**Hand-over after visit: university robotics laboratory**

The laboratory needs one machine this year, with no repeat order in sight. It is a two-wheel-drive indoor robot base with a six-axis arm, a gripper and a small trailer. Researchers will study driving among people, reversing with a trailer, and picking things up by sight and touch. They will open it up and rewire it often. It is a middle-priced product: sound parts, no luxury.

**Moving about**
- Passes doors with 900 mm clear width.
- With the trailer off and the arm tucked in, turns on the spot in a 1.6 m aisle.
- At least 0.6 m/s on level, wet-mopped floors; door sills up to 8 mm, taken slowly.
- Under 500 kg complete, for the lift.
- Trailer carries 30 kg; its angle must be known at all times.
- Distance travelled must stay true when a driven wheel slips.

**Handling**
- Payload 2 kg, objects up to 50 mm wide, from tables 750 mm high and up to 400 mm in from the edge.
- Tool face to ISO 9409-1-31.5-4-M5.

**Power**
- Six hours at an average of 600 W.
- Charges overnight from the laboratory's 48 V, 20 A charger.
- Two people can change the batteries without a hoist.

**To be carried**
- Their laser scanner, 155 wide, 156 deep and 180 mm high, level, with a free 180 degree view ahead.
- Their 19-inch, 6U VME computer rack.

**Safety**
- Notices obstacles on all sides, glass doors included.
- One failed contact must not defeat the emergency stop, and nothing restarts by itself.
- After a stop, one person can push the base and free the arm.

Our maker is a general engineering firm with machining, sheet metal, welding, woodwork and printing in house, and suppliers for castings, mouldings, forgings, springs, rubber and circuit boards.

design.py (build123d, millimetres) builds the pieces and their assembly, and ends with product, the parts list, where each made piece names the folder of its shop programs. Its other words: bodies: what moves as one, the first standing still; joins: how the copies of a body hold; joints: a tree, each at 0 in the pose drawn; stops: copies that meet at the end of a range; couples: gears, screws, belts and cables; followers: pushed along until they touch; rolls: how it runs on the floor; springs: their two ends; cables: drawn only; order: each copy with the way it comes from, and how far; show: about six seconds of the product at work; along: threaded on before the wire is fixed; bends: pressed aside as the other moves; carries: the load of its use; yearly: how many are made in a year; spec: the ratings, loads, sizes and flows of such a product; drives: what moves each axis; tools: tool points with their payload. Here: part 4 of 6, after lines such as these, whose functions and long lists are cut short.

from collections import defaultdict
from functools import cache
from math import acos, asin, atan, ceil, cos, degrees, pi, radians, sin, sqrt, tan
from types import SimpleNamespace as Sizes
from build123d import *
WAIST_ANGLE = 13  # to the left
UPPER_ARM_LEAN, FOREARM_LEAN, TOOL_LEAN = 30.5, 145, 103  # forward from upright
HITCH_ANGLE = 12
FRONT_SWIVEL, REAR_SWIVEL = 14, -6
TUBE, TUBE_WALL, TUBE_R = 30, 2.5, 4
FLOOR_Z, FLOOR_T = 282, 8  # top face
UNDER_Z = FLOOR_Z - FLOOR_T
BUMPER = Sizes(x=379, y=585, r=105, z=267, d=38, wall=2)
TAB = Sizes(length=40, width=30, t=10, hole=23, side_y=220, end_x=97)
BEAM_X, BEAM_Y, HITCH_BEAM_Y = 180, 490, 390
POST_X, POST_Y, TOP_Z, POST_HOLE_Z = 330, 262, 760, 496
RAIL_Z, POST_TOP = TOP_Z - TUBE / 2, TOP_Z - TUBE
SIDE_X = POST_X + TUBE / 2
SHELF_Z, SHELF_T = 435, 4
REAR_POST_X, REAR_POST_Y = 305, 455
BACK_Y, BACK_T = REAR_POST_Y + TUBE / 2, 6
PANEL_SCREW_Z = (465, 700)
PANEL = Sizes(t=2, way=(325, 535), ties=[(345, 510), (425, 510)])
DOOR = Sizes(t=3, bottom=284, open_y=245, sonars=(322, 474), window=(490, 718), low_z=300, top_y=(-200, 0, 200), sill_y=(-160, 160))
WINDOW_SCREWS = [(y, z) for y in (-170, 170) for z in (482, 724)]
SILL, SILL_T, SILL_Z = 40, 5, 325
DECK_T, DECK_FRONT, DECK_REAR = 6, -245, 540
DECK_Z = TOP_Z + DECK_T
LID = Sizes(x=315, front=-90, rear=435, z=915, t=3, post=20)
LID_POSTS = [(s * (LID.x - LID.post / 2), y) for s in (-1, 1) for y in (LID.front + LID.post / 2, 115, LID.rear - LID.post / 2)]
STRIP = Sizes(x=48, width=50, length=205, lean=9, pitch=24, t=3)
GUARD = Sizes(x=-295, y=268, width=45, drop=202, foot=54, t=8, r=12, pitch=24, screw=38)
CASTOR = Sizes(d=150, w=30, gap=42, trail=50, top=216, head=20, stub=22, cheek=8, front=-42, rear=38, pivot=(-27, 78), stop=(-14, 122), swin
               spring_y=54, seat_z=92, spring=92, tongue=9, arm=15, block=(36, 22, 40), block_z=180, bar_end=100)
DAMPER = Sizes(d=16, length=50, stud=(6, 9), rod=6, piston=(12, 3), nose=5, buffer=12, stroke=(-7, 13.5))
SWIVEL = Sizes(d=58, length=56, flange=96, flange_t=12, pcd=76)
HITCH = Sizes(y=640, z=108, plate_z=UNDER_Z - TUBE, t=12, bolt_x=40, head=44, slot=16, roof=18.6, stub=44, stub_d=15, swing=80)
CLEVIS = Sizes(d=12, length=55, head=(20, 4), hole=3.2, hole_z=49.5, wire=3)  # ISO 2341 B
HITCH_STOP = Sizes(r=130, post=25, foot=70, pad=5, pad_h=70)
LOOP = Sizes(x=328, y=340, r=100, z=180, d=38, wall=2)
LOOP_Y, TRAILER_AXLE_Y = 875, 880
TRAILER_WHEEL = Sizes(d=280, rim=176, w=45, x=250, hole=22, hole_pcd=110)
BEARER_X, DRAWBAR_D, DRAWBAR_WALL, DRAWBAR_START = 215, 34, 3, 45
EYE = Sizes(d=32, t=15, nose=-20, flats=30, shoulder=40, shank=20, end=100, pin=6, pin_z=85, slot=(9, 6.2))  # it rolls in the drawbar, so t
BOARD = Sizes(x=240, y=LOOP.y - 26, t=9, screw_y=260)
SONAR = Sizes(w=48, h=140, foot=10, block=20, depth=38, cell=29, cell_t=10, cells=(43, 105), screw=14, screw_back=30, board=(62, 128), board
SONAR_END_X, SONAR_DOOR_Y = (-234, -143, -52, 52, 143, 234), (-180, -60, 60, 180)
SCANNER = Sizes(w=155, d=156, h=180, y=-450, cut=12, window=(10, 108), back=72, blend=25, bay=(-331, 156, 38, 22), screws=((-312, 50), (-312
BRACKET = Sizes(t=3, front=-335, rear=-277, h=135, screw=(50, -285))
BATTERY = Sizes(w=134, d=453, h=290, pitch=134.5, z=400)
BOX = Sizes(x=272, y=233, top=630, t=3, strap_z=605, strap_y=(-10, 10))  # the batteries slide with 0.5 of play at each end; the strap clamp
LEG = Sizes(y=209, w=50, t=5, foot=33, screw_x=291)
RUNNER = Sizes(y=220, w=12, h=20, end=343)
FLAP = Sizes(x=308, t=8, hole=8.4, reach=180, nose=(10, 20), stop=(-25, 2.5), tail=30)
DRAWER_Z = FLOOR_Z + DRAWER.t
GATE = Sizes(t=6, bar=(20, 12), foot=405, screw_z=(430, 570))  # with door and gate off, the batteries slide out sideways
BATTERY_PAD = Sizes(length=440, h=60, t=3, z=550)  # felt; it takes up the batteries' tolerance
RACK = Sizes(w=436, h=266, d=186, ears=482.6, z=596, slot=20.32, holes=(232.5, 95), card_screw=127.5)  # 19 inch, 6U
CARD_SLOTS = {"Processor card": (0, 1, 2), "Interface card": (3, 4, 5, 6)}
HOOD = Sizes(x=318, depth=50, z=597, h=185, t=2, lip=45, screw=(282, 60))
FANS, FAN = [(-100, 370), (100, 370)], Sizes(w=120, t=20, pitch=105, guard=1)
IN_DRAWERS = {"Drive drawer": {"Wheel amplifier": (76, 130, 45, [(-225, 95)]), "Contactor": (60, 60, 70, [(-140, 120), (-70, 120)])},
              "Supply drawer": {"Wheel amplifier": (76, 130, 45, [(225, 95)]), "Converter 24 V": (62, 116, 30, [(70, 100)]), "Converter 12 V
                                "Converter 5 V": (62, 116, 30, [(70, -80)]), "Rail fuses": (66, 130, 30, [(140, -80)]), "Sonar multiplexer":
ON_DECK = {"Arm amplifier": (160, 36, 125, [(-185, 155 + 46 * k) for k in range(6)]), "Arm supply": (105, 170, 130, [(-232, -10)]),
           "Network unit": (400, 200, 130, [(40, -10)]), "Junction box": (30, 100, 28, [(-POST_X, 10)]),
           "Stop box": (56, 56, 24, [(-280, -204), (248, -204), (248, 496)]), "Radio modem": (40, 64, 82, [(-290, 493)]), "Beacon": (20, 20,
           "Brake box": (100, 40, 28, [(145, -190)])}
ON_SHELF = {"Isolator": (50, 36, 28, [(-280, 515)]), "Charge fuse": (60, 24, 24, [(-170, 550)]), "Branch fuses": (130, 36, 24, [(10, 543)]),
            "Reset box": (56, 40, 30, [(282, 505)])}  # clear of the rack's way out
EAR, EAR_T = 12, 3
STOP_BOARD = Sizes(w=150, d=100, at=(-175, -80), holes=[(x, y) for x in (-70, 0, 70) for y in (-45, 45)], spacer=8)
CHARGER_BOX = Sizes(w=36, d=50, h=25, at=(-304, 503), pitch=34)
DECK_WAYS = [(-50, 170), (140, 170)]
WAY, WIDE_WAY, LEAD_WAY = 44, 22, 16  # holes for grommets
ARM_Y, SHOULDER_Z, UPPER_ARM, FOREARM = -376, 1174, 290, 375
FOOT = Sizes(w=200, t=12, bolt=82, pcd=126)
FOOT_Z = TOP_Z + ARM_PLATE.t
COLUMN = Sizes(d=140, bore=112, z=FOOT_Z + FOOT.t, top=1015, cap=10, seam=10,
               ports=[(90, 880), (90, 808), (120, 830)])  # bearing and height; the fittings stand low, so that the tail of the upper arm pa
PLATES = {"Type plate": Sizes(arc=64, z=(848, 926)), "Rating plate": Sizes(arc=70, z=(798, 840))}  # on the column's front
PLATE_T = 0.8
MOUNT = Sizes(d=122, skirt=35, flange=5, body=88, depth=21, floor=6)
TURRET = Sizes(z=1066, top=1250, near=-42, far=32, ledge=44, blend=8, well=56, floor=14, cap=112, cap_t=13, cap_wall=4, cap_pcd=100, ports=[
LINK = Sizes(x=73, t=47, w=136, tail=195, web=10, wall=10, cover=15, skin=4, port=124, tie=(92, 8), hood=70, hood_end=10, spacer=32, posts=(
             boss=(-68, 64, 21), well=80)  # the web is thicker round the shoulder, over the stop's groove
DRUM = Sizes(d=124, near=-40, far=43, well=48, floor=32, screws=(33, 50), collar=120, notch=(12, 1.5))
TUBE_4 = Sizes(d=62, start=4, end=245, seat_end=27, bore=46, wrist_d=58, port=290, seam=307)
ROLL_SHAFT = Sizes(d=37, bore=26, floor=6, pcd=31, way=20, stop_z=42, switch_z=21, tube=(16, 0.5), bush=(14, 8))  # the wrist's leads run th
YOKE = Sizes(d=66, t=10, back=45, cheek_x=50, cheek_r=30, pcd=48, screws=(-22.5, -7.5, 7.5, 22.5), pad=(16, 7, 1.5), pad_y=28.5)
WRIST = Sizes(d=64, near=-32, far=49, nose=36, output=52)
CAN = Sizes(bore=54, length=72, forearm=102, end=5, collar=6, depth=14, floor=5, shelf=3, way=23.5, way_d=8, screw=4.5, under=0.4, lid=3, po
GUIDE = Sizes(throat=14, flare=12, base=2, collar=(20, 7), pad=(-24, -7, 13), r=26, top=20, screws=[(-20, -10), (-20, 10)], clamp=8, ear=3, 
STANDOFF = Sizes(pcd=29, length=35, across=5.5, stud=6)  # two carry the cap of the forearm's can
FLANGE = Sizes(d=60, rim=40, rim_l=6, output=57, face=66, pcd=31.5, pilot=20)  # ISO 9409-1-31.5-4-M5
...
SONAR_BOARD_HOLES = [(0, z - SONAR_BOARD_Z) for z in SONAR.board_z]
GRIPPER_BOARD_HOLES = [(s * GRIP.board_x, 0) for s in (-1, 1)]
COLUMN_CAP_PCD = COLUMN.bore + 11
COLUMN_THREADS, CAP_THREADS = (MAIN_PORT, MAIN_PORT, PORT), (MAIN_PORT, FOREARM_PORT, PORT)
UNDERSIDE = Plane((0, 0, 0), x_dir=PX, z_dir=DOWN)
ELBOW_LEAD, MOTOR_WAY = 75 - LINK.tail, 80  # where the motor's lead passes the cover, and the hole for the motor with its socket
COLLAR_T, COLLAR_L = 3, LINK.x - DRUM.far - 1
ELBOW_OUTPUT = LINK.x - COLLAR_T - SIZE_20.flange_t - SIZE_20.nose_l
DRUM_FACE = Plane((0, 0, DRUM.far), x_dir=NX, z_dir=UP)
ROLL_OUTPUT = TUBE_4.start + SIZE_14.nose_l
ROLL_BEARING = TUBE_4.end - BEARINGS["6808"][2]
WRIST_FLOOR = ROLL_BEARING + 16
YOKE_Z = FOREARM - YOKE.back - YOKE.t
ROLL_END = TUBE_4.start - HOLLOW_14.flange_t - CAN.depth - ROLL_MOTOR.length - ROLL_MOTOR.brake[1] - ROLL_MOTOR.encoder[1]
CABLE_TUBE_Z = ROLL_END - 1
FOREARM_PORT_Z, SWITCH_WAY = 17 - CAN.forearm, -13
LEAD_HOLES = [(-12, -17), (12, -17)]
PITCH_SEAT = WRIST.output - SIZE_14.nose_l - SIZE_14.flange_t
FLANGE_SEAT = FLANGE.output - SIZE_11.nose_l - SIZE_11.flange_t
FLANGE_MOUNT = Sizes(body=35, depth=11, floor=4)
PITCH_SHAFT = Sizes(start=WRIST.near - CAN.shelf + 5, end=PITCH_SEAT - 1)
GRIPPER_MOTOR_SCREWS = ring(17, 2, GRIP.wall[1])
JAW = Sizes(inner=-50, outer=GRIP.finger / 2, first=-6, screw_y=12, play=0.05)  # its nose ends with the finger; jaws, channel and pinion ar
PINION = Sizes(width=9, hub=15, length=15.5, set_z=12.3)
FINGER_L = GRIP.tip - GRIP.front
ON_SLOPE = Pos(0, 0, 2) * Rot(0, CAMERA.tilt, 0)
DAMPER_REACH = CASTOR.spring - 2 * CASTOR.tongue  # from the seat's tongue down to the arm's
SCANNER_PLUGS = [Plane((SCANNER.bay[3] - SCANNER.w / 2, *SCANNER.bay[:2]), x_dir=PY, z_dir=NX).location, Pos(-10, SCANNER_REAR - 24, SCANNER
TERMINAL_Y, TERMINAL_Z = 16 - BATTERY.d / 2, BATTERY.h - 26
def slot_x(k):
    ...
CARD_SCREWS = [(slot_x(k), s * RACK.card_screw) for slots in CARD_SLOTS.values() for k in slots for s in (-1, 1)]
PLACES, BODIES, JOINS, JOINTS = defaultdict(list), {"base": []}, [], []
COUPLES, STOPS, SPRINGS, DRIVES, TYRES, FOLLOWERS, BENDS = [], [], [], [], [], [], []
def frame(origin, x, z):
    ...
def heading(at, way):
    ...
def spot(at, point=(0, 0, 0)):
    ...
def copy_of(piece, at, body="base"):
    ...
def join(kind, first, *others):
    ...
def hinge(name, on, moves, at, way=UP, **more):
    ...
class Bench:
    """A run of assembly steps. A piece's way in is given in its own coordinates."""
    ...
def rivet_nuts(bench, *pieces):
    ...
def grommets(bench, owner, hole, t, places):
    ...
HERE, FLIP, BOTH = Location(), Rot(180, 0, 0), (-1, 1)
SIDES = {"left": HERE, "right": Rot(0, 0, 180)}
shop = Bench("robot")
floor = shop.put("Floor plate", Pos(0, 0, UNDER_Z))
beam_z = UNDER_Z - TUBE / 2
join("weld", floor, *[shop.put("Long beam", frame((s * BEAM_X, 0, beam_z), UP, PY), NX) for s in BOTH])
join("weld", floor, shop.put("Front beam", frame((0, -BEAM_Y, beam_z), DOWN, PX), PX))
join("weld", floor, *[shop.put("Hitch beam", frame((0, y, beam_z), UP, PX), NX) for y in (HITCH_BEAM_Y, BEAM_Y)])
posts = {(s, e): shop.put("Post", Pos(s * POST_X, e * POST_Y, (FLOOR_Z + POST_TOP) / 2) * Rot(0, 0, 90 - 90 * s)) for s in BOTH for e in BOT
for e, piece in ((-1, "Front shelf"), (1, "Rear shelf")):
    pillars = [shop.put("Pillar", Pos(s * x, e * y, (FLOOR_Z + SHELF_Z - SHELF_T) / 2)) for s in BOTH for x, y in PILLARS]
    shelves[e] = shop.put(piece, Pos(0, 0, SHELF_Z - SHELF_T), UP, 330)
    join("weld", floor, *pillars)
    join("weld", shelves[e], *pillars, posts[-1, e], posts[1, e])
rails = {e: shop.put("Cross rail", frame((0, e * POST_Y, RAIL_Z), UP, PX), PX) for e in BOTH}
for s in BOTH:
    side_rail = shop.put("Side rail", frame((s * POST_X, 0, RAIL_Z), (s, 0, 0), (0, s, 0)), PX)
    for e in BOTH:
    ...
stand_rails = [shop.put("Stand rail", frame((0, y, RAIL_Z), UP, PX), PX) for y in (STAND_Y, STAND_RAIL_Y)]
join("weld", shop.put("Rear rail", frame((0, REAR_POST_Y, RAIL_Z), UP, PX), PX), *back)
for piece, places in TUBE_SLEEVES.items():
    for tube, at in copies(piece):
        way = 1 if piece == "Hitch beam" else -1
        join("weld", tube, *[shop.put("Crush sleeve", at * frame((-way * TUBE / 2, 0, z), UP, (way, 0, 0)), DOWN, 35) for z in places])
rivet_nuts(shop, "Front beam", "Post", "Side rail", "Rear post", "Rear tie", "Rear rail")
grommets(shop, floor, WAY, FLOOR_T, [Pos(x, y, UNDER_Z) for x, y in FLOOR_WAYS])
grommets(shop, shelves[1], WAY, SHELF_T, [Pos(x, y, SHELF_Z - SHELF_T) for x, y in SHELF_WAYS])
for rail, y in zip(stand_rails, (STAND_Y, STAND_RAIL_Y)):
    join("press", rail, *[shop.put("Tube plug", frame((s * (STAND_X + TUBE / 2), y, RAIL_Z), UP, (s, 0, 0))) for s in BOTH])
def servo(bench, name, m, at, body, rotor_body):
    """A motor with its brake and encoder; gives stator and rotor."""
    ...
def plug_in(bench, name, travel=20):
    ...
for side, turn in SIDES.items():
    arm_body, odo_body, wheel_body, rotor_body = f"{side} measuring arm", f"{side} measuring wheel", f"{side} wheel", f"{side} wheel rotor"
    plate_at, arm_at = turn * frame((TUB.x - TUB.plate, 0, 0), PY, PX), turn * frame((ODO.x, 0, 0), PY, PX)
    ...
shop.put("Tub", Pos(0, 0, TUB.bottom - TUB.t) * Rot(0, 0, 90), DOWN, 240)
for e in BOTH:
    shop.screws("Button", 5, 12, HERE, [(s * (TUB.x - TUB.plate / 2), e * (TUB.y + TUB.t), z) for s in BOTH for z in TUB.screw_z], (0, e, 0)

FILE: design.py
# ---------------------------------------------------------------- sonars
def sonar(bench, at, way, travel):
    module = Bench(f"sonar {len(PLACES['Sonar housing']) + 1}")
    housing = module.put("Sonar housing", at)
    join("glue", housing, *[module.put("Transducer", at * frame((0, SONAR.cell_t, z), PX, NY), UP, 20) for z in SONAR.cells])
    board_at = at * frame((0, SONAR.depth + 1.6, SONAR_BOARD_Z), PX, NY)
    module.put("Sonar board", board_at, DOWN, 20)
    module.screws("Tapping", 2.9, 9.5, board_at, level(SONAR_BOARD_HOLES, 0), DOWN)
    bench.take(module, at, way, travel)


for at in FLOOR_SONARS:
    sonar(shop, at, NY, 100)
shop.screws("Tapping", 4.2, 19, HERE, [spot(at, (x, y, -FLOOR_T)) for at in FLOOR_SONARS for x, y, _ in SONAR_FEET], DOWN)


# ---------------------------------------------------------------- supply, rack and top bay
def flanged(bench, units, z, way=UP, travel=100):
    extras = {"Arm supply": [("Supply face", 0)], "Stop box": [("Stop button", 1)], "Radio modem": [("Modem lamp", 0)], "Beacon": [("Beacon lens", 1)], "Isolator": [("Isolator key", 1)]}
    for name, (w, d, h, places) in units.items():
        for x, y in places:
            bench.unit([(piece, Pos(x, y, z + h * on_top), "base") for piece, on_top in [(name, 0), *extras.get(name, [])]], way, travel)
    bench.screws("Cap", 4, 8, HERE, unit_screws(units, z + EAR_T), travel=150 * (z == DECK_Z))


box = Bench("battery box")
tray = box.put("Battery tray", Pos(0, 0, BATTERY.z - BOX.t) * Rot(0, 0, 90))
for turn in SIDES.values():
    for s in BOTH:
        leg = box.put("Battery leg", turn * Pos(BOX.x - LEG.t, s * LEG.y, FLOOR_Z), DOWN)
        join("weld", tray, leg, box.put("Gate bar", turn * Pos(BOX.x - GATE.bar[0] / 2, s * (GATE_Y - GATE.bar[1] / 2), GATE.foot), (0, s, 0)))
        join("weld", leg, box.put("Battery runner", turn * frame((BOX.x, s * RUNNER.y, BATTERY.z - RUNNER.h / 2), UP, PX)))
join("glue", tray, *[box.put("Battery pad", turn * frame((0, BOX.y - BOX.t, BATTERY_PAD.z), PX, NY), UP, 20) for turn in SIDES.values()])
shop.take(box, HERE, PX, 720)
shop.screws("Cap", 6, 12, HERE, level(BOX_SCREWS, FLOOR_Z + LEG.t))
for s, (piece, units) in zip(BOTH, IN_DRAWERS.items()):
    chassis = Bench(piece.lower())
    chassis.put(piece, Pos(0, 0, FLOOR_Z))
    flanged(chassis, units, DRAWER_Z)
    if piece == "Drive drawer":
        for x, y in STOP_BOARD_SCREWS:
            chassis.put("Spacer 8", Pos(x, y, DRAWER_Z))
        chassis.put("Stop board", Pos(*STOP_BOARD.at, DRAWER_Z + STOP_BOARD.spacer))
        chassis.screws("Cap", 3, 14, HERE, level(STOP_BOARD_SCREWS, DRAWER_Z + STOP_BOARD.spacer + 1.6))
    shop.take(chassis, HERE, (s, 0, 0), 340)
    shop.screws("Cap", 6, 12, HERE, [(x, y, DRAWER_Z) for x, y in DRAWER_SCREWS if x * s > 0])

for x, y in FANS:
    shop.put("Fan", Pos(x, y, SHELF_Z), UP, 340)
    shop.put("Fan guard", Pos(x, y, SHELF_Z + FAN.t), UP, 340)
    shop.screws("Button", 4, 25, HERE, corners(FAN.pitch / 2, FAN.pitch / 2, SHELF_Z + FAN.t + FAN.guard, (x, y)))
back_at = frame((0, BACK_Y, 0), NX, PY)
shop.put("Rear panel", back_at, UP, 120)
shop.screws("Button", 5, 16, back_at, [(s * REAR_POST_X, z, BACK_T) for s in BOTH for z in PANEL_SCREW_Z])
rack_at = back_at * Pos(0, RACK.z, BACK_T)
shop.put("Card rack", rack_at, UP, 300)
shop.screws("Button", 5, 10, rack_at, corners(*RACK.holes, 3))
for piece, slots in CARD_SLOTS.items():
    for k in slots:
        shop.put(piece, rack_at * Pos(slot_x(k), 0, 0), UP, 270)
shop.screws("Cap", 2.5, 8, rack_at, level(CARD_SCREWS, 2.5))
guard_at = frame((0, BACK_Y + BACK_T + HOOD.depth, HOOD.z), PX, NY)
shop.put("Card guard", guard_at, DOWN, 100)
shop.screws("Button", 4, 8, guard_at, corners(*HOOD.screw, HOOD.depth - HOOD.t), DOWN)
flanged(shop, ON_SHELF, SHELF_Z, PY)
for s in BOTH:
    panel_at = frame((s * (REAR_POST_X + TUBE / 2 + 1) - 1, 0, 0), PY, PX)
    panel = Bench(f"side panel {len(PLACES['Side panel']) + 1}")
    grommets(panel, panel.put("Side panel", panel_at), LEAD_WAY, PANEL.t, [panel_at * Pos(*PANEL.way, 0)])
    for y, z in PANEL.ties:
        panel.put("Tie mount", panel_at * frame((y, z, 1 - s), PX, (0, 0, -s)))
    panel.screws("Button", 4, 8, panel_at, level(PANEL.ties, 1 + s), (0, 0, s))
    shop.take(panel, panel_at, (0, 0, s), 60)
    shop.screws("Button", 5, 12, panel_at, level(SIDE_PANEL_SCREWS, 1 + s), (0, 0, s))

deck = Bench("deck")
deck_plate = deck.put("Deck", Pos(0, 0, TOP_Z))
for x, y in LID_POSTS:
    deck.put("Lid post", Pos(x, y, DECK_Z))
deck.screws("Button", 6, 20, HERE, level(LID_POSTS, TOP_Z), DOWN)
deck.put("Charging socket", Pos(*CHARGER_BOX.at, TOP_Z), DOWN)
deck.screws("Cap", 4, 30, HERE, level(CHARGER_SCREWS, TOP_Z - CHARGER_BOX.h), DOWN)
for hole, places in ((WAY, DECK_WAYS), (LEAD_WAY, ON_DECK["Stop box"][3][:2]), (WIDE_WAY, ON_DECK["Brake box"][3])):
    grommets(deck, deck_plate, hole, DECK_T, [Pos(x, y, TOP_Z) for x, y in places])
shop.take(deck, HERE, UP, 80)
shop.screws("Button", 5, 16, HERE, level(DECK_SCREWS, DECK_Z))
flanged(shop, ON_DECK, DECK_Z, UP, 200)
shop.put("Lid", Pos(0, 0, LID.z))
shop.screws("Button", 6, 16, HERE, level(LID_POSTS, LID.z + LID.t))

BATTERY_X = [(k - 1.5) * BATTERY.pitch for k in range(4)]
first, pole_at = Bench("first battery"), Pos(BATTERY_X[0] - 36, TERMINAL_Y, BATTERY.z + TERMINAL_Z)
first.put("Battery", Pos(BATTERY_X[0], 0, BATTERY.z))
first.put("Main fuse", pole_at)
first.screws("Cap", 8, 20, pole_at, [(0, 0, 10)])
shop.take(first, HERE, NX, 260)
for x in BATTERY_X[1:]:
    shop.unit([("Battery", Pos(x, 0, BATTERY.z), "base"), ("Terminal cap", Pos(x - 36, TERMINAL_Y, BATTERY.z + TERMINAL_Z), "base")], PX, 460 - x)
for side, turn in SIDES.items():
    gate, gate_at = Bench(f"{side} battery gate"), turn * frame((BOX.x, 0, 0), PY, PX)
    join("glue", gate.put("Battery gate", gate_at), gate.put("Battery pad", gate_at * Pos(0, BATTERY_PAD.z, -BATTERY_PAD.t), DOWN, 20))
    shop.take(gate, gate_at, UP, 120)
    shop.screws("Button", 5, 16, gate_at, level(GATE_SCREWS, GATE.t))
shop.put("Battery strap", Pos(0, 0, BATTERY.z + BATTERY.h + BOX.t) * FLIP, PY, 600)
for turn in SIDES.values():
    shop.screws("Button", 5, 8, turn, [(STRAP_X + BOX.t, y, BOX.strap_z) for y in BOX.strap_y], PX)
    for s in BOTH:
        face_at, inward = turn * Pos(FLAP.x, s * (RUNNER.y - RUNNER.w / 2), BATTERY.z - RUNNER.h / 2), (0, -s, 0)
        shop.screws("Cap", 8, 12, face_at, [(FLAP.stop[0], 0, FLAP.stop[1])], inward)
        shop.put("Runner flap", face_at * frame((0, -s * FLAP.t / 2, 0), UP, NY), (0, 0, s), 20)
        shop.screws("Cap", 8, 20, face_at, [(0, -s * FLAP.t, 0)], inward)

for side, turn in SIDES.items():
    door, door_at = Bench(f"{side} door"), turn * frame((SIDE_X, 0, 0), PY, PX)
    door.put("Sill", turn * frame((SIDE_X, 0, SILL_Z), NX, NY))
    for y in SONAR_DOOR_Y:
        at = turn * sonar_place(DOOR_SONAR_X, y, SILL_Z, 90)
        sonar(door, at, UP, 30)
        door.screws("Tapping", 4.2, 19, at, level(SONAR_FEET, -SILL_T), DOWN)
    door.put("Door", door_at)
    door.screws("Button", 5, 8, door_at, [(y, DOOR.low_z, DOOR.t) for y in DOOR.sill_y])
    window = door.put("Window", door_at * Pos(0, 0, -DOOR.t), DOWN)
    door.screws("Button", 3, 6, door_at, level(WINDOW_SCREWS, -DOOR.t), DOWN)
    join("glue", window, door.put("Name plate", door_at * Pos(0, 612, 0)))
    shop.take(door, door_at, UP, 120)
    shop.screws("Button", 5, 16, door_at, [(y, RAIL_Z, DOOR.t) for y in DOOR.top_y] + [(s * POST_Y, DOOR.low_z, DOOR.t) for s in BOTH])

shop.put("Scanner bracket", Pos(0, (BRACKET.front + BRACKET.rear) / 2, SHELF_Z), NY, 330)
shop.screws("Button", 4, 8, HERE, [(s * BRACKET.screw[0], BRACKET.screw[1], SHELF_Z + BRACKET.t) for s in BOTH])
SCAN = Pos(0, 0, SHELF_Z + BRACKET.t)
shop.unit([(piece, SCAN, "base") for piece in ("Scanner", "Scanner window", "Scanner lamps")] + [("Scanner plug", SCAN * at, "base") for at in SCANNER_PLUGS], NY, 330)
for s in BOTH:
    shop.screws("Button", 6, 12, HERE, [(s * (SCANNER.w / 2 + BRACKET.t), y, SHELF_Z + z) for y, z in SCANNER.screws], (s, 0, 0))

# ---------------------------------------------------------------- bumper
# Each half hangs on four screws of its own, and comes off sideways to free its drive wheel.
for side, turn in SIDES.items():
    bumper, s = Bench(f"{side} bumper"), heading(turn, PX)[0]
    half, tabs = bumper.put("Bumper half", turn * Pos(0, 0, BUMPER.z)), [at for at in TAB_PLACES if at.position.X * s > 0]
    join("weld", half, *[bumper.put("Bumper tab", at) for at in tabs])
    shop.steps += [{"group": bumper.name, "steps": bumper.steps}, {"put": ["@" + bumper.name], "path": [[0, 0, -20], [400 * s, 0, 0]]}]
    shop.screws("Cap", 6, 16, HERE, [spot(at, (TAB.hole, 0, 0)) for at in tabs], DOWN)


# ---------------------------------------------------------------- castors and hitch
def swivel(bench, at, body):
    """Slips a housing with its two bearings over a pin, and sets the collar; gives the inner rings."""
    seat = Bench(f"{body} housing")
    housing = seat.put("Swivel housing", at)
    rings = [seat.bearing("6004", at * Pos(0, 0, z), way, body, "base") for z, way in ((-SWIVEL.length, DOWN), (-BEARINGS["6004"][2], UP))]
    join("press", housing, *[r[1] for r in rings])
    bench.take(seat, at, UP, 110)
    bench.put("Set collar", at, UP, 40, body)
    bench.screws("Set", 5, 6, at, [(16, 0, 5.2)], PX, body)
    return [r[0] for r in rings]


for x, y, _ in CASTOR_PLACES:
    c, fork = CASTOR, f"{'front' if y < 0 else 'rear'} {'right' if x < 0 else 'left'} castor"
    at = Pos(x, y, 0) * Rot(0, 0, FRONT_SWIVEL if y < 0 else REAR_SWIVEL)
    side_at, arm_body, seat_at = at * frame((0, 0, 0), PY, PX), f"{fork} arm", at * Pos(0, c.spring_y, c.seat_z)
    castor = Bench(fork, fork)
    head = castor.put("Castor head", at * Pos(0, 0, c.top))
    cheeks = [castor.put("Castor cheek", side_at * Pos(0, 0, z), way) for z, way in ((c.head / 2, UP), (-c.head / 2 - c.cheek, DOWN))]
    block_at = at * frame((0, c.front, c.block_z), PX, NY)
    join("weld", head, *cheeks)
    join("weld", castor.put("Spring block", block_at), *cheeks)
    castor.put("Spring seat", side_at, PX, 100)
    castor.screws("Cap", 8, 25, block_at, [(0, 0, c.block[1] - 12)])
    damper_at, plunger_body = seat_at * Pos(0, 0, c.spring - c.tongue), f"{fork} plunger"
    damper, plunger, bump = castor.unit([("Damper case", damper_at, fork), ("Damper plunger", damper_at, plunger_body),
                                         ("Damper buffer", damper_at * Pos(0, 0, DAMPER.nose - DAMPER_REACH), plunger_body)], DOWN, 140)
    spring = castor.put("Castor spring", seat_at, DOWN, 140)
    lever = Bench(arm_body, arm_body)
    swing_arm = lever.put("Castor arm", side_at)
    join("press", swing_arm, lever.put("Pivot bush", side_at * Pos(*c.pivot, 0)))
    axle = lever.put("Castor axle", side_at * Pos(c.trail, c.d / 2, 0), UP, 70)
    join("press", swing_arm, axle)
    castor.take(lever, at, DOWN, 100)
    castor.put("Dowel 12x36", side_at * Pos(*c.pivot, -c.block[0] / 2))
    castor.screws("Set", 4, 8, side_at, [(c.pivot[0] - 14, c.pivot[1], s * (c.head + c.cheek) / 2) for s in BOTH], NX)
    stop_pin = castor.put("Spring pin 8x36", side_at * Pos(*c.stop, -c.block[0] / 2))
    join("press", stop_pin, *cheeks)
    kingpin = castor.put("Kingpin", at * Pos(0, 0, UNDER_Z), UP, 30)
    join("press", kingpin, head, *swivel(castor, Pos(x, y, UNDER_Z), fork))
    shop.take(castor, HERE, DOWN, 100)
    for p in ring(SWIVEL.pcd, 4, -SWIVEL.flange_t, 45):  # the fork is swivelled aside to bring the key to each screw
        screw = copy_of("Cap screw M8x20", Pos(x, y, UNDER_Z) * Pos(p) * FLIP)
        shop.steps.append({"put": [screw], "path": [[0, 0, -30], [18 if p[0] > 0 else -18, -10, 0], [0, 0, -230]]})
    hinge(fork, "base", fork, at * Pos(0, 0, c.top))
    hinge(arm_body, fork, arm_body, side_at * Pos(*c.pivot, 0), range=c.swing, holds_by="load")
    STOPS += [{"joint": arm_body, "at": end, "between": [swing_arm, stop_pin]} for end in c.swing]
    SPRINGS.append({"copy": spring, "from": [arm_body, spot(seat_at)], "to": [fork, spot(seat_at, (0, 0, c.spring))]})
    JOINTS.append({"name": plunger_body, "type": "slide", "on": fork, "moves": plunger_body, "at": spot(damper_at), "axis": UP, "range": DAMPER.stroke})
    FOLLOWERS.append({"joint": plunger_body, "between": [plunger, swing_arm], "toward": -1})
    STOPS += [{"joint": plunger_body, "at": end, "between": [plunger, damper]} for end in DAMPER.stroke]
    BENDS.append([bump, damper])
    for s, name in ((-1, "a"), (1, "b")):
        body, wheel_at = f"{fork} wheel {name}", at * frame((s * c.gap / 2, c.trail, c.d / 2), PY, (s, 0, 0))
        wheel = Bench(body, body)
        rim = wheel.put("Castor wheel", wheel_at)
        rings = [wheel.bearing("6002", wheel_at * Pos(0, 0, z), way, arm_body, body) for z, way in ((0, DOWN), (CASTOR_CAP_Z - BEARINGS["6002"][2], UP))]
        join("press", rim, *[r[1] for r in rings])
        join("press", axle, *[r[0] for r in rings])
        shop.take(wheel, wheel_at, UP, 45)
        shop.put("Axle cap", wheel_at * Pos(0, 0, CASTOR_CAP_Z + END_PLAY), UP, 20, arm_body)
        shop.screws("Sunk", 6, 16, wheel_at, [(0, 0, CASTOR_CAP_Z + END_PLAY + 5)], body=arm_body)
        hinge(body, arm_body, body, wheel_at)
        TYRES.append([body, rim])

TOW = Pos(0, HITCH.y, 0) * Rot(0, 0, HITCH_ANGLE)
hitch_at, eye_at = Pos(0, HITCH.y, HITCH_Z), TOW * frame((0, 0, HITCH.z), PY, PX)
hitch = Bench("hitch", "hitch")
hitch_pin = hitch.put("Hitch pin", TOW)
join("press", hitch_pin, *swivel(hitch, hitch_at, "hitch"))
hitch.body = "base"
carrier, stop_places = Bench("hitch plate"), [Pos(0, HITCH.y, HITCH_STOP.foot) * at for at in HITCH_STOPS]
hitch_plate = carrier.put("Hitch plate", hitch_at)
hitch_posts = [carrier.put("Hitch post", at * Pos(HITCH_STOP.pad + HITCH_STOP.post / 2, 0, 0), DOWN) for at in stop_places]
join("weld", hitch_plate, *hitch_posts)
hitch_pads = [carrier.put("Hitch pad", at * frame((0, 0, 2), UP, PX), DOWN, 20) for at in stop_places]
for post, pad in zip(hitch_posts, hitch_pads):
    join("glue", post, pad)
hitch.take(carrier, HERE, UP, 220)
hitch.screws("Cap", 8, 20, hitch_at, ring(SWIVEL.pcd, 4, -SWIVEL.flange_t, 45), DOWN)
encoder_at = hitch_at * Pos(0, 0, HITCH.t)
join("clamp", hitch_pin, hitch.unit([("Hitch encoder", encoder_at, "base"), ("Hitch encoder hub", encoder_at, "hitch")])[1])
hitch.screws("Cap", 4, 8, encoder_at, ring(68, 2, 0.5))
shop.take(hitch, HERE, DOWN, 300)
shop.screws("Cap", 8, 50, HERE, level(HITCH_BOLTS, HITCH_Z), DOWN)
hinge("hitch", "base", "hitch", TOW * Pos(0, 0, HITCH_Z), range=[-HITCH.swing - HITCH_ANGLE, HITCH.swing - HITCH_ANGLE], holds_by="load")

strip_at = frame((STRIP.x, -BEAM_Y - TUBE / 2, beam_z), PX, NY)
shop.put("Front strip", strip_at, UP, 20)
shop.screws("Button", 5, 16, strip_at, [(s * STRIP.pitch / 2, 0, STRIP.t) for s in BOTH])
shop.put("Wheel guard", frame((GUARD.x, GUARD.y, UNDER_Z), PY, DOWN), UP, 280)
shop.screws("Cap", 6, 16, HERE, level(GUARD_SCREWS, UNDER_Z - GUARD.t), DOWN)


# ---------------------------------------------------------------- arm
def leaning(angle):
    return 0, -sin(radians(angle)), cos(radians(angle))


FIXED = Pos(0, ARM_Y, 0)
WAIST = FIXED * Rot(0, 0, WAIST_ANGLE)
SHOULDER = WAIST * Pos(0, 0, SHOULDER_Z)
UPPER = SHOULDER * frame((0, 0, 0), leaning(UPPER_ARM_LEAN), PX)
ELBOW = SHOULDER * Pos(Vector(leaning(UPPER_ARM_LEAN)) * UPPER_ARM)
FORE = ELBOW * frame((0, 0, 0), PX, leaning(FOREARM_LEAN))
TOOL = ELBOW * frame(Vector(leaning(FOREARM_LEAN)) * FOREARM, PX, leaning(TOOL_LEAN))


def strain_wave(bench, name, case_at, out_at, case_body, out_body, rotor_body):
    return bench.unit([(f"{name} reducer case", case_at, case_body), (f"{name} reducer output", out_at, out_body), (f"{name} wave generator", case_at, rotor_body)])


def couple(shaft, gear):
    """The wave generator slides onto the flatted shaft with retaining compound; the flat carries the torque."""
    join("glue", shaft, gear[2])


def axis(name, on, moves, at, span, now, motor, gear, ratio, rated, peak, speed, brake=False, rotor_on=None, rotor_at=None, rotor_body=None, stops=()):
    """A driven hinge of +-span that stands at now, with the rotor that follows it and the two pairs that meet at its ends."""
    ends = [-span - now, span - now]
    hinge(name, on, moves, at, range=ends)
    STOPS.extend({"joint": name, "at": end, "between": pair} for end, pair in zip(ends, stops))
    rotor_body = rotor_body or f"{name} rotor"
    hinge(rotor_body, rotor_on or on, rotor_body, rotor_at or at)
    COUPLES.append({"follows": rotor_body, "drive": name, "ratio": ratio, "between": [gear[2], gear[1]], "unit": True})
    DRIVES.append({"joint": name, "by": motor, "rated": rated, "peak": peak, "speed": speed, "brake": brake})


def buffers(bench, owner, at, face, joint):
    """Glues the buffers into both ends of a stop groove; gives the upper one of each end."""
    lug, tops = LUGS[joint], []
    for s in BOTH:
        end_at = at * face.location * Rot(0, 0, 180 + s * (getattr(TRAVEL, joint) + lug.half))
        stack = [owner] + [bench.put("Short buffer" if joint == "waist" else "Long buffer", end_at * Pos(lug.r, 0, z + STOP.buffer_t / 2) * Rot(90 - 90 * s, 0, 0), (0, 0, s), 20)
                           for z in range(-lug.h, 0, STOP.buffer_t)]
        for below, above in zip(stack, stack[1:]):
            join("glue", below, above)
        tops.append(stack[-1])
    return tops


def large_joint(name, piece, m, seat_at, out_at, body, out_body):
    """Motor, mount and size 25 reducer of waist or shoulder, put in as one cartridge."""
    g, cartridge, rotor_body = SIZE_25, Bench(f"{name.lower()} cartridge", body), f"{name.lower()} rotor"
    mount = cartridge.put(piece, seat_at)
    join("glue", mount, cartridge.put("Home switch", seat_at * Pos(*spare_hole(g, MOUNT.skirt)), UP, 50))
    motor = servo(cartridge, f"{name} motor", m, seat_at * Pos(0, 0, -MOUNT.depth), body, rotor_body)
    cartridge.screws("Sunk", m.m, 12, seat_at, ring(m.pcd, 4, MOUNT.floor - MOUNT.depth, 45))
    gear = strain_wave(cartridge, name, seat_at * Pos(0, 0, g.flange_t + g.nose_l), out_at, body, out_body, rotor_body)
    couple(motor[1], gear)
    if name == "Waist":  # its lead has slack to be plugged in over the column
        plug_in(cartridge, name)
    shop.take(cartridge, seat_at, UP, 200)
    shop.screws("Cap", g.m, 25, seat_at, ring(g.pcd, g.n, g.flange_t, g.phase), body=body)
    return motor, gear, mount


def port(bench, at, point, out, body, thread=PORT):
    """Screws a fitting in; gives its place."""
    at = at * Plane(point, z_dir=out).location
    bench.put(FITTINGS[thread][0] if thread in FITTINGS else "Lead gland", at, UP, 20, body)
    return at


shop.put("Arm plate", FIXED * Pos(0, 0, TOP_Z))
shop.screws("Cap", 8, 40, HERE, level(STAND_BOLTS, POST_TOP), DOWN)
column = Bench("column")
column_tube = column.put("Column", FIXED * Pos(0, 0, COLUMN.z))
join("glue", column_tube, *[column.put(piece, FIXED * frame((0, -COLUMN.d / 2 - PLATE_T, sum(plate.z) / 2), NX, PY), DOWN, 20) for piece, plate in PLATES.items()])
column.put("Arm foot", FIXED * Pos(0, 0, FOOT_Z), DOWN)
column.screws("Sunk", 8, 30, FIXED, ring(FOOT.pcd, 6, FOOT_Z), DOWN)
column.put("Column cap", FIXED * Pos(0, 0, COLUMN.top))
column.screws("Sunk", 5, 20, FIXED, ring(COLUMN_CAP_PCD, 6, COLUMN.top + COLUMN.cap))

COLUMN_PORTS = [port(column, FIXED * Rot(0, 0, bearing), (COLUMN.d / 2, 0, z), PX, "base", thread) for (bearing, z), thread in zip(COLUMN.ports, COLUMN_THREADS)]
shop.take(column, HERE, UP, 100)
for p in corners(FOOT.bolt, FOOT.bolt, COLUMN.z):
    shop.put("Washer M10", FIXED * Pos(p))
shop.screws("Cap", 10, 25, FIXED, corners(FOOT.bolt, FOOT.bolt, COLUMN.z + 2))

out_at = WAIST * Pos(0, 0, TURRET.z + REGISTER)
motor, gear, mount = large_joint("Waist", "Joint mount", WAIST_MOTOR, FIXED * Pos(0, 0, COLUMN.top + COLUMN.cap + MOUNT.flange), out_at, "base", "shoulder")
shop.body, head, turret_at = "shoulder", Bench("shoulder housing", "shoulder"), WAIST * Pos(0, 0, TURRET.z)
turret = head.put("Shoulder housing", turret_at)
ends = buffers(head, turret, turret_at, UNDERSIDE, "waist")
shop.take(head, HERE, UP, 60)
axis("waist", "base", "shoulder", out_at, TRAVEL.waist, WAIST_ANGLE, motor, gear, -120, 50, 100, 60, True, stops=[[end, mount] for end in ends])
shop.screws("Cap", 8, 25, WAIST, ring(SIZE_25.out_pcd, SIZE_25.out_n, TURRET.z + TURRET.floor))
join("press", turret, shop.put("Shoulder plug", WAIST * Pos(0, 0, TURRET.top - 8)))

LINK_AT = UPPER * Pos(0, 0, LINK.x)
out_at = LINK_AT * Pos(0, 0, REGISTER)
motor, gear, mount = large_joint("Shoulder", "Shoulder mount", SHOULDER_MOTOR, SHOULDER * frame((TURRET.far + MOUNT.flange, 0, 0), UP, PX), out_at, "shoulder", "upper arm")
link = Bench("upper arm", "upper arm")
upper_arm = link.put("Upper arm", LINK_AT)
ends = buffers(link, upper_arm, LINK_AT, UNDERSIDE, "shoulder")
axis("shoulder", "shoulder", "upper arm", out_at, TRAVEL.shoulder, UPPER_ARM_LEAN, motor, gear, -160, 80, 150, 60, True, stops=[[end, mount] for end in ends])
CAP_AT, cap = SHOULDER * frame((TURRET.near, 0, 0), DOWN, NX), Bench("shoulder cap", "shoulder")
cap.put("Shoulder cap", CAP_AT)
CAP_PORTS = [port(cap, CAP_AT, (x, y, TURRET.cap_t), UP, "shoulder", thread) for (x, y), thread in zip(TURRET.ports, CAP_THREADS)]
plug_in(shop, "Shoulder")
shop.take(cap, CAP_AT, UP, 60)
shop.screws("Sunk", 4, 20, CAP_AT, ring(TURRET.cap_pcd, 4, TURRET.cap_t, 45))


def pulley(bench, at, way, body):
    """Slips a pulley on and sets its screw on the shaft's flat."""
    name = bench.put("Pulley", at, way, body=body)
    bench.screws("Set", 4, 8, at, [(12.5, 0, PULLEY.w / 2)], PX, body, 25)
    return name


g, LINK_PORT = SIZE_20, port(link, LINK_AT, (LINK.port, 0, 0), DOWN, "upper arm")
link.put("Tie mount", LINK_AT * Pos(*LINK.tie, LINK.web))
link.screws("Button", 4, 16, LINK_AT, [(*LINK.tie, 0)], DOWN)
collar_at, DRUM_AT = LINK_AT * Pos(UPPER_ARM, 0, 0) * FLIP, FORE * frame((0, 0, 0), UP, PX)
collar = link.put("Elbow collar", collar_at)
join("glue", upper_arm, link.put("Home switch", collar_at * Pos(*spare_hole(g, COLLAR_L)), UP, 50))
reducer = Bench("elbow reducer", "upper arm")
gear = strain_wave(reducer, "Elbow", collar_at * Pos(0, 0, LINK.x - ELBOW_OUTPUT), DRUM_AT * Pos(0, 0, ELBOW_OUTPUT) * FLIP, "upper arm", "forearm", "elbow input")
driven_pulley = pulley(reducer, LINK_AT * Pos(UPPER_ARM, 0, PULLEY.z), UP, "elbow input")
link.take(reducer, collar_at, UP, 90)
link.screws("Cap", g.m, 20, collar_at, ring(g.pcd, g.n, COLLAR_T + g.flange_t, g.phase))
tail_at = LINK_AT * Pos(-LINK.tail, 0, 0)
for p in corners(*LINK.posts, LINK.web):
    link.put("Spacer 32", tail_at * Pos(p))
tail, plate_z = Bench("elbow motor", "upper arm"), LINK.web + LINK.spacer
tail.put("Motor plate", tail_at * Pos(0, 0, plate_z))
motor = servo(tail, "Elbow motor", ELBOW_MOTOR, tail_at * Pos(0, 0, LINK.t) * FLIP, "upper arm", "elbow rotor")
tail.screws("Sunk", ELBOW_MOTOR.m, 12, tail_at, ring(ELBOW_MOTOR.pcd, 4, plate_z, 45), DOWN)
motor_pulley = pulley(tail, tail_at * Pos(0, 0, PULLEY.z), DOWN, "elbow rotor")
link.take(tail, LINK_AT, UP, 60)
link.screws("Cap", 5, 45, tail_at, corners(*LINK.posts, LINK.t))
shop.take(link, LINK_AT, UP, 120)
shop.body = "upper arm"
shop.screws("Cap", 8, 20, LINK_AT, ring(SIZE_25.out_pcd, SIZE_25.out_n, LINK.web))
belt = shop.laid("Elbow belt", LINK_AT * Pos((UPPER_ARM - LINK.tail) / 2, 0, PULLEY.z + PULLEY.w / 2), "wound")  # it is laid over the pulleys before the motor plate is screwed down
knuckle = Bench("elbow drum", "forearm")
drum = knuckle.put("Elbow drum", DRUM_AT)
ends = buffers(knuckle, drum, DRUM_AT, DRUM_FACE, "elbow")
axis("elbow", "upper arm", "forearm", DRUM_AT * Pos(0, 0, ELBOW_OUTPUT), TRAVEL.elbow, FOREARM_LEAN - UPPER_ARM_LEAN, motor, gear, -120, 40, 80, 75, True, rotor_body="elbow input",
     stops=[[end, collar] for end in ends[::-1]])
hinge("elbow rotor", "upper arm", "elbow rotor", tail_at * Pos(0, 0, LINK.t))
COUPLES.append({"follows": "elbow rotor", "drive": "elbow input", "between": [motor_pulley, driven_pulley], "belt": belt})
cover = Bench("belt cover", "upper arm")
grommets(cover, cover.put("Belt cover", LINK_AT * Pos(0, 0, LINK.t)), WIDE_WAY, LINK.skin, [LINK_AT * Pos(ELBOW_LEAD, 0, LINK.t + LINK.cover - LINK.skin)])
shop.take(cover, LINK_AT, UP, 90)
shop.screws("Button", 4, 25, LINK_AT, level(COVER_SCREWS, LINK.t + LINK.cover))
plug_in(shop, "Elbow")
shop.put("Motor hood", LINK_AT * Pos(0, 0, LINK.t + LINK.cover), UP, 80)
shop.screws("Cap", 4, 30, LINK_AT, level(HOOD_SCREWS, LINK.t + LINK.cover + 5))

shop.body = "forearm"
shop.take(knuckle, DRUM_AT, DOWN, 60)
shop.screws("Sunk", g.out_m, 16, DRUM_AT, ring(g.out_pcd, g.out_n, DRUM.floor), DOWN)


def can_screws(bench, seat_at):
    for s in BOTH:
        bench.screws("Sunk", 3, 8, seat_at, [(s * (TUBE_4.d / 2 - CAN.under), 0, -CAN.collar - CAN.screw)], (s, 0, 0))


g, s, roll = HOLLOW_14, ROLL_SHAFT, Bench("roll drive", "forearm")
seat_at, out_at = FORE * Pos(0, 0, TUBE_4.start - g.flange_t), FORE * Pos(0, 0, ROLL_OUTPUT)
motor = servo(roll, "Roll motor", ROLL_MOTOR, seat_at * Pos(0, 0, -CAN.depth), "forearm", "forearm roll rotor")
roll.put("Wrist mount", seat_at)
roll.screws("Sunk", ROLL_MOTOR.m, 10, seat_at, ring(ROLL_MOTOR.pcd, 4, CAN.floor - CAN.depth, 45))
gear = strain_wave(roll, "Roll", out_at, out_at, "forearm", "yoke", "forearm roll rotor")
couple(motor[1], gear)
join("glue", gear[1], roll.put("Cable tube", FORE * Pos(0, 0, CABLE_TUBE_Z), UP, 110, "yoke"))
shaft = Bench("roll shaft", "yoke")
roll_shaft = shaft.put("Roll shaft", FORE)
join("press", roll_shaft, shaft.put("Lead bush", out_at, DOWN, 20))
roll.take(shaft, FORE, UP, 60)
roll.screws("Cap", g.out_m, 12, FORE, ring(g.out_pcd, g.out_n, ROLL_OUTPUT + s.floor), body="yoke", travel=240)
forearm = roll.put("Forearm tube", FORE, UP, 260)
roll.screws("Cap", g.m, 30, seat_at, ring(g.pcd, g.n, -CAN.depth, g.phase), DOWN)
pins = [roll.put("Dowel 5x10", FORE * frame((0, 10.5 - TUBE_4.bore / 2, s.stop_z), UP, NY), UP, 30, "yoke"), roll.put("Dowel 5x12", FORE * frame((0, s.d / 2 + 0.4, s.stop_z), UP, PY), UP, 20)]
join("press", roll_shaft, pins[0])
join("press", forearm, pins[1])
axis("forearm roll", "forearm", "yoke", out_at, TRAVEL.roll, 0, motor, gear, -100, 8, 20, 120, True, stops=[pins] * 2)
roll.put("Forearm can", seat_at * Pos(0, 0, -CAN.collar), DOWN, 110)
can_screws(roll, seat_at)
shop.take(roll, FORE, UP, 190)
shop.screws("Sunk", 5, 16, DRUM_AT, [(z, 0, DRUM.near) for z in DRUM.screws], DOWN)
join("glue", forearm, shop.put("Roll switch", FORE * frame((-s.d / 2 - WRIST_HOME.gap, 0, s.switch_z), UP, PX), DOWN, 30))
# The forearm is wired through the can's open end: the switch's lead and the roll lead go into the plug, the wrist's leads over the guide into the tube; then clamp and caps close it.
CAN_PORT = port(shop, seat_at, (-TUBE_4.d / 2, 0, FOREARM_PORT_Z - CAN.collar), NX, "forearm", FOREARM_PORT)
plug_in(shop, "Roll", 50)
guide_at = FORE * Pos(0, 0, ROLL_END) * FLIP
shop.put("Lead guide", guide_at, UP, 50)
for p in ring(STANDOFF.pcd, 2, GUIDE.base, 90):
    shop.put("Standoff", guide_at * Pos(p), UP, 50)
shop.put("Lead clamp", guide_at * Pos(0, 0, GUIDE.top), UP, 30)
shop.screws("Tapping", 2.9, 9.5, guide_at, level(GUIDE.screws, GUIDE.top + GUIDE.ear), travel=25)
shop.put("Can cap", guide_at * Pos(0, 0, GUIDE.base + STANDOFF.length), UP, 20)
shop.screws("Sunk", 3, 8, guide_at, ring(STANDOFF.pcd, 2, GUIDE.base + STANDOFF.length + CAN.lid, 90))
join("press", drum, shop.put("Elbow cap", DRUM_AT * Pos(0, 0, DRUM.near) * FLIP))

shop.body, sleeve = "yoke", Bench("wrist tube", "yoke")
wrist_tube = sleeve.put("Wrist tube", FORE)
inner_ring, outer_ring = sleeve.bearing("6808", FORE * Pos(0, 0, ROLL_BEARING), DOWN, "yoke", "forearm")
join("press", wrist_tube, inner_ring)
join("press", forearm, outer_ring)
shop.take(sleeve, FORE, UP, 30)
shop.screws("Cap", 3, 25, FORE, ring(s.pcd, 6, WRIST_FLOOR), travel=100)
YOKE_PORT = port(shop, FORE, (-TUBE_4.wrist_d / 2, 0, TUBE_4.port), NX, "yoke", WRIST_PORT)
yoke_ring = shop.put("Yoke ring", FORE * Pos(0, 0, YOKE_Z))
shop.screws("Sunk", 4, 20, FORE, ring(YOKE.pcd, 4, YOKE_Z + YOKE.t, 45))
pitch_pads = [shop.put("Pitch pad", FORE * Pos(0, -s * YOKE.pad_y, YOKE_Z + YOKE.t), UP, 20) for s in BOTH]
join("glue", yoke_ring, *pitch_pads)

g = SIZE_14
wrist, WRIST_AT, cheek_at = Bench("wrist", "wrist"), TOOL * frame((0, 0, 0), PY, PX), FORE * frame((YOKE.cheek_x, 0, FOREARM), DOWN, PX)
join("glue", wrist.put("Wrist body", WRIST_AT), wrist.put("Wrist switch", WRIST_AT * Pos(*spare_hole(g, YOKE.cheek_x - WRIST_HOME.gap)), UP, 30))
out_at, seat_at = cheek_at * Pos(0, 0, REGISTER), WRIST_AT * Pos(0, 0, WRIST.near)
gear = strain_wave(wrist, "Pitch", WRIST_AT * Pos(0, 0, WRIST.output), out_at, "wrist", "yoke", "pitch rotor")
wrist.screws("Cap", g.m, 12, WRIST_AT, ring(g.pcd, g.n, PITCH_SEAT + g.flange_t, g.phase))
pitch = Bench("pitch drive", "wrist")
motor = servo(pitch, "Wrist motor", WRIST_MOTOR, seat_at * Pos(0, 0, -CAN.shelf), "wrist", "pitch rotor")
couple(pitch.put("Pitch shaft", WRIST_AT, body="pitch rotor"), gear)
pitch.screws("Set", 3, 4, WRIST_AT, [(6.5, 0, PITCH_SHAFT.start + 4.5)], PX, "pitch rotor")
pitch.put("Pitch mount", seat_at, UP, 110)
pitch.screws("Sunk", WRIST_MOTOR.m, 10, seat_at, ring(WRIST_MOTOR.pcd, 4, CAN.shelf, 45))
axis("pitch", "yoke", "wrist", out_at, TRAVEL.pitch, TOOL_LEAN - FOREARM_LEAN, motor, gear, 100, 8, 20, 120, True, rotor_on="wrist", stops=[["Flange mount-1", pad] for pad in pitch_pads])

g, nose, seat_at, out_at = SIZE_11, Bench("flange drive", "wrist"), TOOL * Pos(0, 0, FLANGE_SEAT), TOOL * Pos(0, 0, FLANGE.output)
join("glue", nose.put("Flange mount", seat_at), nose.put("Wrist switch", TOOL * Pos(*spare_hole(g, FLANGE.output - REGISTER - WRIST_HOME.gap)), UP, 30))
motor = servo(nose, "Flange motor", FLANGE_MOTOR, seat_at * Pos(0, 0, -FLANGE_MOUNT.depth), "wrist", "flange rotor")
nose.screws("Sunk", FLANGE_MOTOR.m, 8, seat_at, ring(FLANGE_MOTOR.pcd, 4, FLANGE_MOUNT.floor - FLANGE_MOUNT.depth, 45))
gear = strain_wave(nose, "Flange", out_at, out_at, "wrist", "hand", "flange rotor")
couple(motor[1], gear)
axis("flange", "wrist", "hand", out_at, TRAVEL.flange, 0, motor, gear, -100, 3.9, 9, 150)
wrist.take(nose, TOOL, UP, 60)
wrist.screws("Cap", g.m, 16, seat_at, ring(g.pcd, g.n, g.flange_t, g.phase))
plug_in(wrist, "Flange")

g, PITCH_AT, shell = SIZE_14, WRIST_AT * Pos(0, 0, WRIST.near), Bench("wrist can", "wrist")
wrist.take(pitch, WRIST_AT, DOWN, 90)
wrist.screws("Cap", g.m, 20, PITCH_AT, ring(g.pcd, g.n, -CAN.depth, g.phase), DOWN)
plug_in(wrist, "Wrist")
shell.put("Wrist can", PITCH_AT * Pos(0, 0, -CAN.collar))
end_z = -CAN.collar - CAN.length
SHELL_PORT = port(shell, PITCH_AT, (0, CAN.port, end_z), DOWN, "wrist", WRIST_PORT)
LEAD_PORTS = [port(shell, PITCH_AT, (x, y, end_z), DOWN, "wrist", 8) for x, y in LEAD_HOLES]
wrist.take(shell, PITCH_AT, DOWN, 80)
can_screws(wrist, PITCH_AT)
wrist.put("Yoke cheek", cheek_at, body="yoke")
wrist.screws("Sunk", g.out_m, 16, cheek_at, ring(g.out_pcd, g.out_n, YOKE.t), body="yoke")
shop.take(wrist, FORE, UP, 100)
shop.screws("Sunk", 4, 20, cheek_at, [(YOKE.back + YOKE.t / 2, v, YOKE.t) for v in YOKE.screws])

g, shop.body = SIZE_11, "hand"
tool_flange = shop.put("Tool flange", TOOL)
shop.screws("Sunk", g.out_m, 10, TOOL, ring(g.out_pcd, g.out_n, FLANGE.face - 4))
join("press", tool_flange, shop.put("Dowel 5x10", TOOL * Pos(0, FLANGE.pcd / 2, FLANGE.face - 5)))
shop.put("Force sensor", TOOL)
shop.screws("Cap", 5, 16, TOOL, ring(FLANGE.pcd, 4, FLANGE.face + 8, 45))

# ---------------------------------------------------------------- gripper
hand, motor_at, pinion_at = Bench("gripper", "hand"), TOOL * Pos(0, 0, GRIP.wall[0]), TOOL * Pos(0, 0, GRIP.channel + 0.5)
gripper_body = hand.put("Gripper body", TOOL)
motor = hand.unit([("Gripper motor", motor_at, "hand"), ("Gripper motor shaft", motor_at, "pinion")], DOWN, 70)
hand.screws("Cap", 2, 6, TOOL, GRIPPER_MOTOR_SCREWS)
board_at = TOOL * frame((0, GRIP.low + GRIP.pocket[2], GRIP.pocket_z), PX, NY)
for x, y in GRIPPER_BOARD_HOLES:
    hand.put("Spacer 3", board_at * Pos(x, y, 0))
hand.put("Gripper board", board_at * Pos(0, 0, 3))
hand.screws("Cap", 3, 10, board_at, level(GRIPPER_BOARD_HOLES, 4.6))
hand.put("Board cover", board_at * Pos(0, 0, GRIP.pocket[2]))
hand.screws("Button", 3, 8, board_at, [(s * GRIP.lid_x, 0, GRIP.pocket[2] + 1.5) for s in BOTH])
join("press", gripper_body, *[hand.put("Dowel 4x10", TOOL * Pos(x, y, SENSOR.end - 4), DOWN, 15) for x, y in SENSOR.dowels])
pinion = hand.put("Pinion", pinion_at, body="pinion")
hand.screws("Set", 4, 5, pinion_at, [(PINION.hub / 2, 0, PINION.set_z)], PX, "pinion")
jaws = {side: hand.put("Jaw", TOOL * turn * Pos(FINGER_X, 0, GRIP.channel), body=f"{side} jaw") for side, turn in SIDES.items()}
jaw_cover = hand.put("Jaw cover", TOOL * Pos(0, 0, GRIP.front))
hand.screws("Cap", 3, 10, TOOL, level(GRIP.cover_screws, GRIP.front + GRIP.cover))
stroke, per_degree, pads = GRIP.opening / 2, pi * GRIP.teeth / 360, []
hinge("grip", "hand", "pinion", pinion_at, range=[0, stroke / per_degree])
DRIVES.append({"joint": "grip", "by": motor, "rated": 1.25, "peak": 1.6, "speed": 165, "brake": False})
for side, turn in SIDES.items():
    body, finger_at = f"{side} jaw", TOOL * turn * frame((FINGER_X, 0, GRIP.front - JAW.play), UP, NX)
    finger = hand.put("Finger", finger_at, PX, 40, body)
    hand.screws("Cap", 4, 20, finger_at, [(14, JAW.screw_y, 0)], PX, body)
    pads.append(hand.put("Finger pad", finger_at * Pos(FINGER_L, 0, GRIP.finger / 2), PX, 40, body))
    join("glue", finger, pads[-1])
    JOINTS.append({"name": body, "type": "slide", "on": "hand", "moves": body, "at": spot(finger_at), "axis": heading(finger_at, UP), "range": [0, stroke]})
    COUPLES.append({"follows": body, "drive": "grip", "ratio": per_degree, "between": [jaws[side], pinion]})
    STOPS.append({"joint": body, "at": 0, "between": [finger, jaw_cover]})
STOPS += [{"joint": f"{side} jaw", "at": stroke, "between": pads[::s]} for side, s in zip(SIDES, (1, -1))]
shop.take(hand, TOOL, UP, 40)
shop.screws("Cap", 4, 50, TOOL, level(SENSOR.holes, GRIP.front - 15), travel=130)
eye, bracket_at = Bench("camera", "hand"), TOOL * frame((0, GRIP.top, CAMERA.knee), UP, PY)
CAMERA_AT = bracket_at * ON_SLOPE
eye.put("Camera bracket", bracket_at)
eye.put("Camera", CAMERA_AT)
eye.screws("Button", 3, 6, CAMERA_AT, [(-x, 0, -2) for x in CAMERA.screws], DOWN)
shop.take(eye, bracket_at, UP, 40)
shop.screws("Cap", 3, 8, bracket_at, [(CAMERA.foot[1] - CAMERA.knee, s * CAMERA.foot[0], 2) for s in BOTH])

# ---------------------------------------------------------------- trailer
trailer, wheel_z = Bench("trailer", "trailer"), TRAILER_WHEEL.d / 2
hanger = trailer.put("Drawbar hanger", TOW * frame((0, LOOP_Y - LOOP.y, LOOP.z), PY, PX))
halves = [trailer.put("Trailer loop half", TOW * Pos(0, LOOP_Y, LOOP.z) * turn, PX) for turn in SIDES.values()]
join("weld", halves[0], halves[1])
join("weld", hanger, *halves)
bearers = [trailer.put("Bearer", TOW * frame((s * BEARER_X, LOOP_Y, wheel_z + TUBE), UP, PY), NX) for s in (1, -1)]
axle = trailer.put("Trailer axle", TOW * frame((0, TRAILER_AXLE_Y, wheel_z), UP, PX), NX)
for half, bearer in zip(halves, bearers):
    join("weld", bearer, half, axle)
swivel_at = TOW * frame((0, 0, HITCH.z), PX, PY)
drawbar = trailer.put("Drawbar", swivel_at * Pos(0, 0, DRAWBAR_START), PY)
drawbar_bush = trailer.put("Drawbar bush", swivel_at, DOWN, 70)
join("weld", drawbar, axle, hanger, drawbar_bush)
drawbar_eye = trailer.put("Drawbar eye", swivel_at, DOWN, 70, "drawbar eye")
roll_pin = trailer.put("Spring pin 6x32", swivel_at * frame((-16, 0, EYE.pin_z), UP, PX), UP, 40)
join("press", drawbar_bush, roll_pin)
stubs = {side: TOW * frame((s * TRAILER_WHEEL.x, TRAILER_AXLE_Y, wheel_z), DOWN, (s, 0, 0)) for side, s in zip(SIDES, (1, -1))}
join("weld", axle, *[trailer.put("Axle bush", at * Pos(0, 0, -AXLE_BUSH), UP, 150) for at in stubs.values()])
for side, at in stubs.items():
    body = f"{side} trailer wheel"
    wheel = Bench(body, body)
    hub = wheel.put("Trailer hub", at)
    tread = wheel.put("Trailer tyre", at)
    rings = [wheel.bearing("6004", at * Pos(0, 0, z), way, "trailer", body) for z, way in ((0, DOWN), (TRAILER_WHEEL.w - BEARINGS["6004"][2], UP))]
    join("glue", hub, tread)  # it is vulcanised on
    join("press", hub, *[r[1] for r in rings])
    trailer.take(wheel, HERE, UP, 220)
    join("press", trailer.put("Trailer pin", at, UP, 130), *[r[0] for r in rings])
    trailer.screws("Set", 5, 5, at, [(15 - STUB_PLAY / 2, 0, 11 - AXLE_BUSH)], PX)
    hinge(body, "trailer", body, at)
    TYRES.append([body, tread])
join("press", drawbar, trailer.put("Drawbar plug", TOW * frame((0, DRAWBAR_START + DRAWBAR_LENGTH, HITCH.z), UP, PY), UP, 20))
rivet_nuts(trailer, "Bearer")
board_at = TOW * Pos(0, LOOP_Y, wheel_z + 1.5 * TUBE)
trailer.put("Trailer deck", board_at, UP, 120)
trailer.put("Deck saddle", TOW * frame((0, LOOP_Y - BOARD.screw_y, HITCH.z), PX, NY), NY, 110)
trailer.screws("Sunk", 5, 20, board_at, DECK_HOLES)
shop.take(trailer, TOW, PY, 120)
clevis_at = eye_at * Pos(0, 0, HITCH.head / 2) * Rot(0, 0, 180)
shop.body = "clevis pin"
clevis_pin = shop.put("Clevis pin", clevis_at, UP, 70)
shop.put("Washer M12", clevis_at * Pos(0, 0, -HITCH.head - 3), DOWN, 20)
join("clamp", clevis_pin, shop.put("R-clip", clevis_at * Pos(0, 0, -CLEVIS.hole_z), PX, 40))
hinge("clevis pin", "hitch", "clevis pin", eye_at, holds_by="load")
STOPS += [{"joint": "hitch", "at": s * HITCH.swing - HITCH_ANGLE, "between": [drawbar, pad]} for s, pad in zip(BOTH, hitch_pads)]
DRAWBAR_PITCH, DRAWBAR_ROLL = (-8.1, 6.5), degrees(asin(EYE.slot[0] / EYE.shank) - asin(EYE.pin / EYE.shank))
hinge("drawbar", "hitch", "drawbar eye", eye_at, range=DRAWBAR_PITCH, holds_by="load")
hinge("drawbar roll", "drawbar eye", "trailer", swivel_at * Pos(0, 0, EYE.pin_z), range=[-DRAWBAR_ROLL, DRAWBAR_ROLL], holds_by="load")
STOPS += [{"joint": "drawbar", "at": end, "between": [drawbar_eye, hitch_pin]} for end in DRAWBAR_PITCH]
STOPS += [{"joint": "drawbar roll", "at": s * DRAWBAR_ROLL, "between": [roll_pin, drawbar_eye]} for s in BOTH]
JOINTS.sort(key=lambda joint: joint["on"] == "trailer")


# ================================================================ cables
def cable(d, finish, *stations):
    """Each station is (body, place, points...); the cable runs smoothly through all the points."""
    points = [(body, where(at, p)) for body, at, *ps in stations for p in ps]
    ways = [(points[min(k + 1, len(points) - 1)][1] - p).normalized() + (p - points[max(k - 1, 0)][1]).normalized() if 0 < k < len(points) - 1
            else points[k + (k == 0)][1] - points[k - (k > 0)][1] for k, (_, p) in enumerate(points)]
    return {"d": d, "finish": finish, "through": [[body, [round(v, 2) for v in p], [round(v, 4) for v in way.normalized()]] for (body, p), way in zip(points, ways)]}
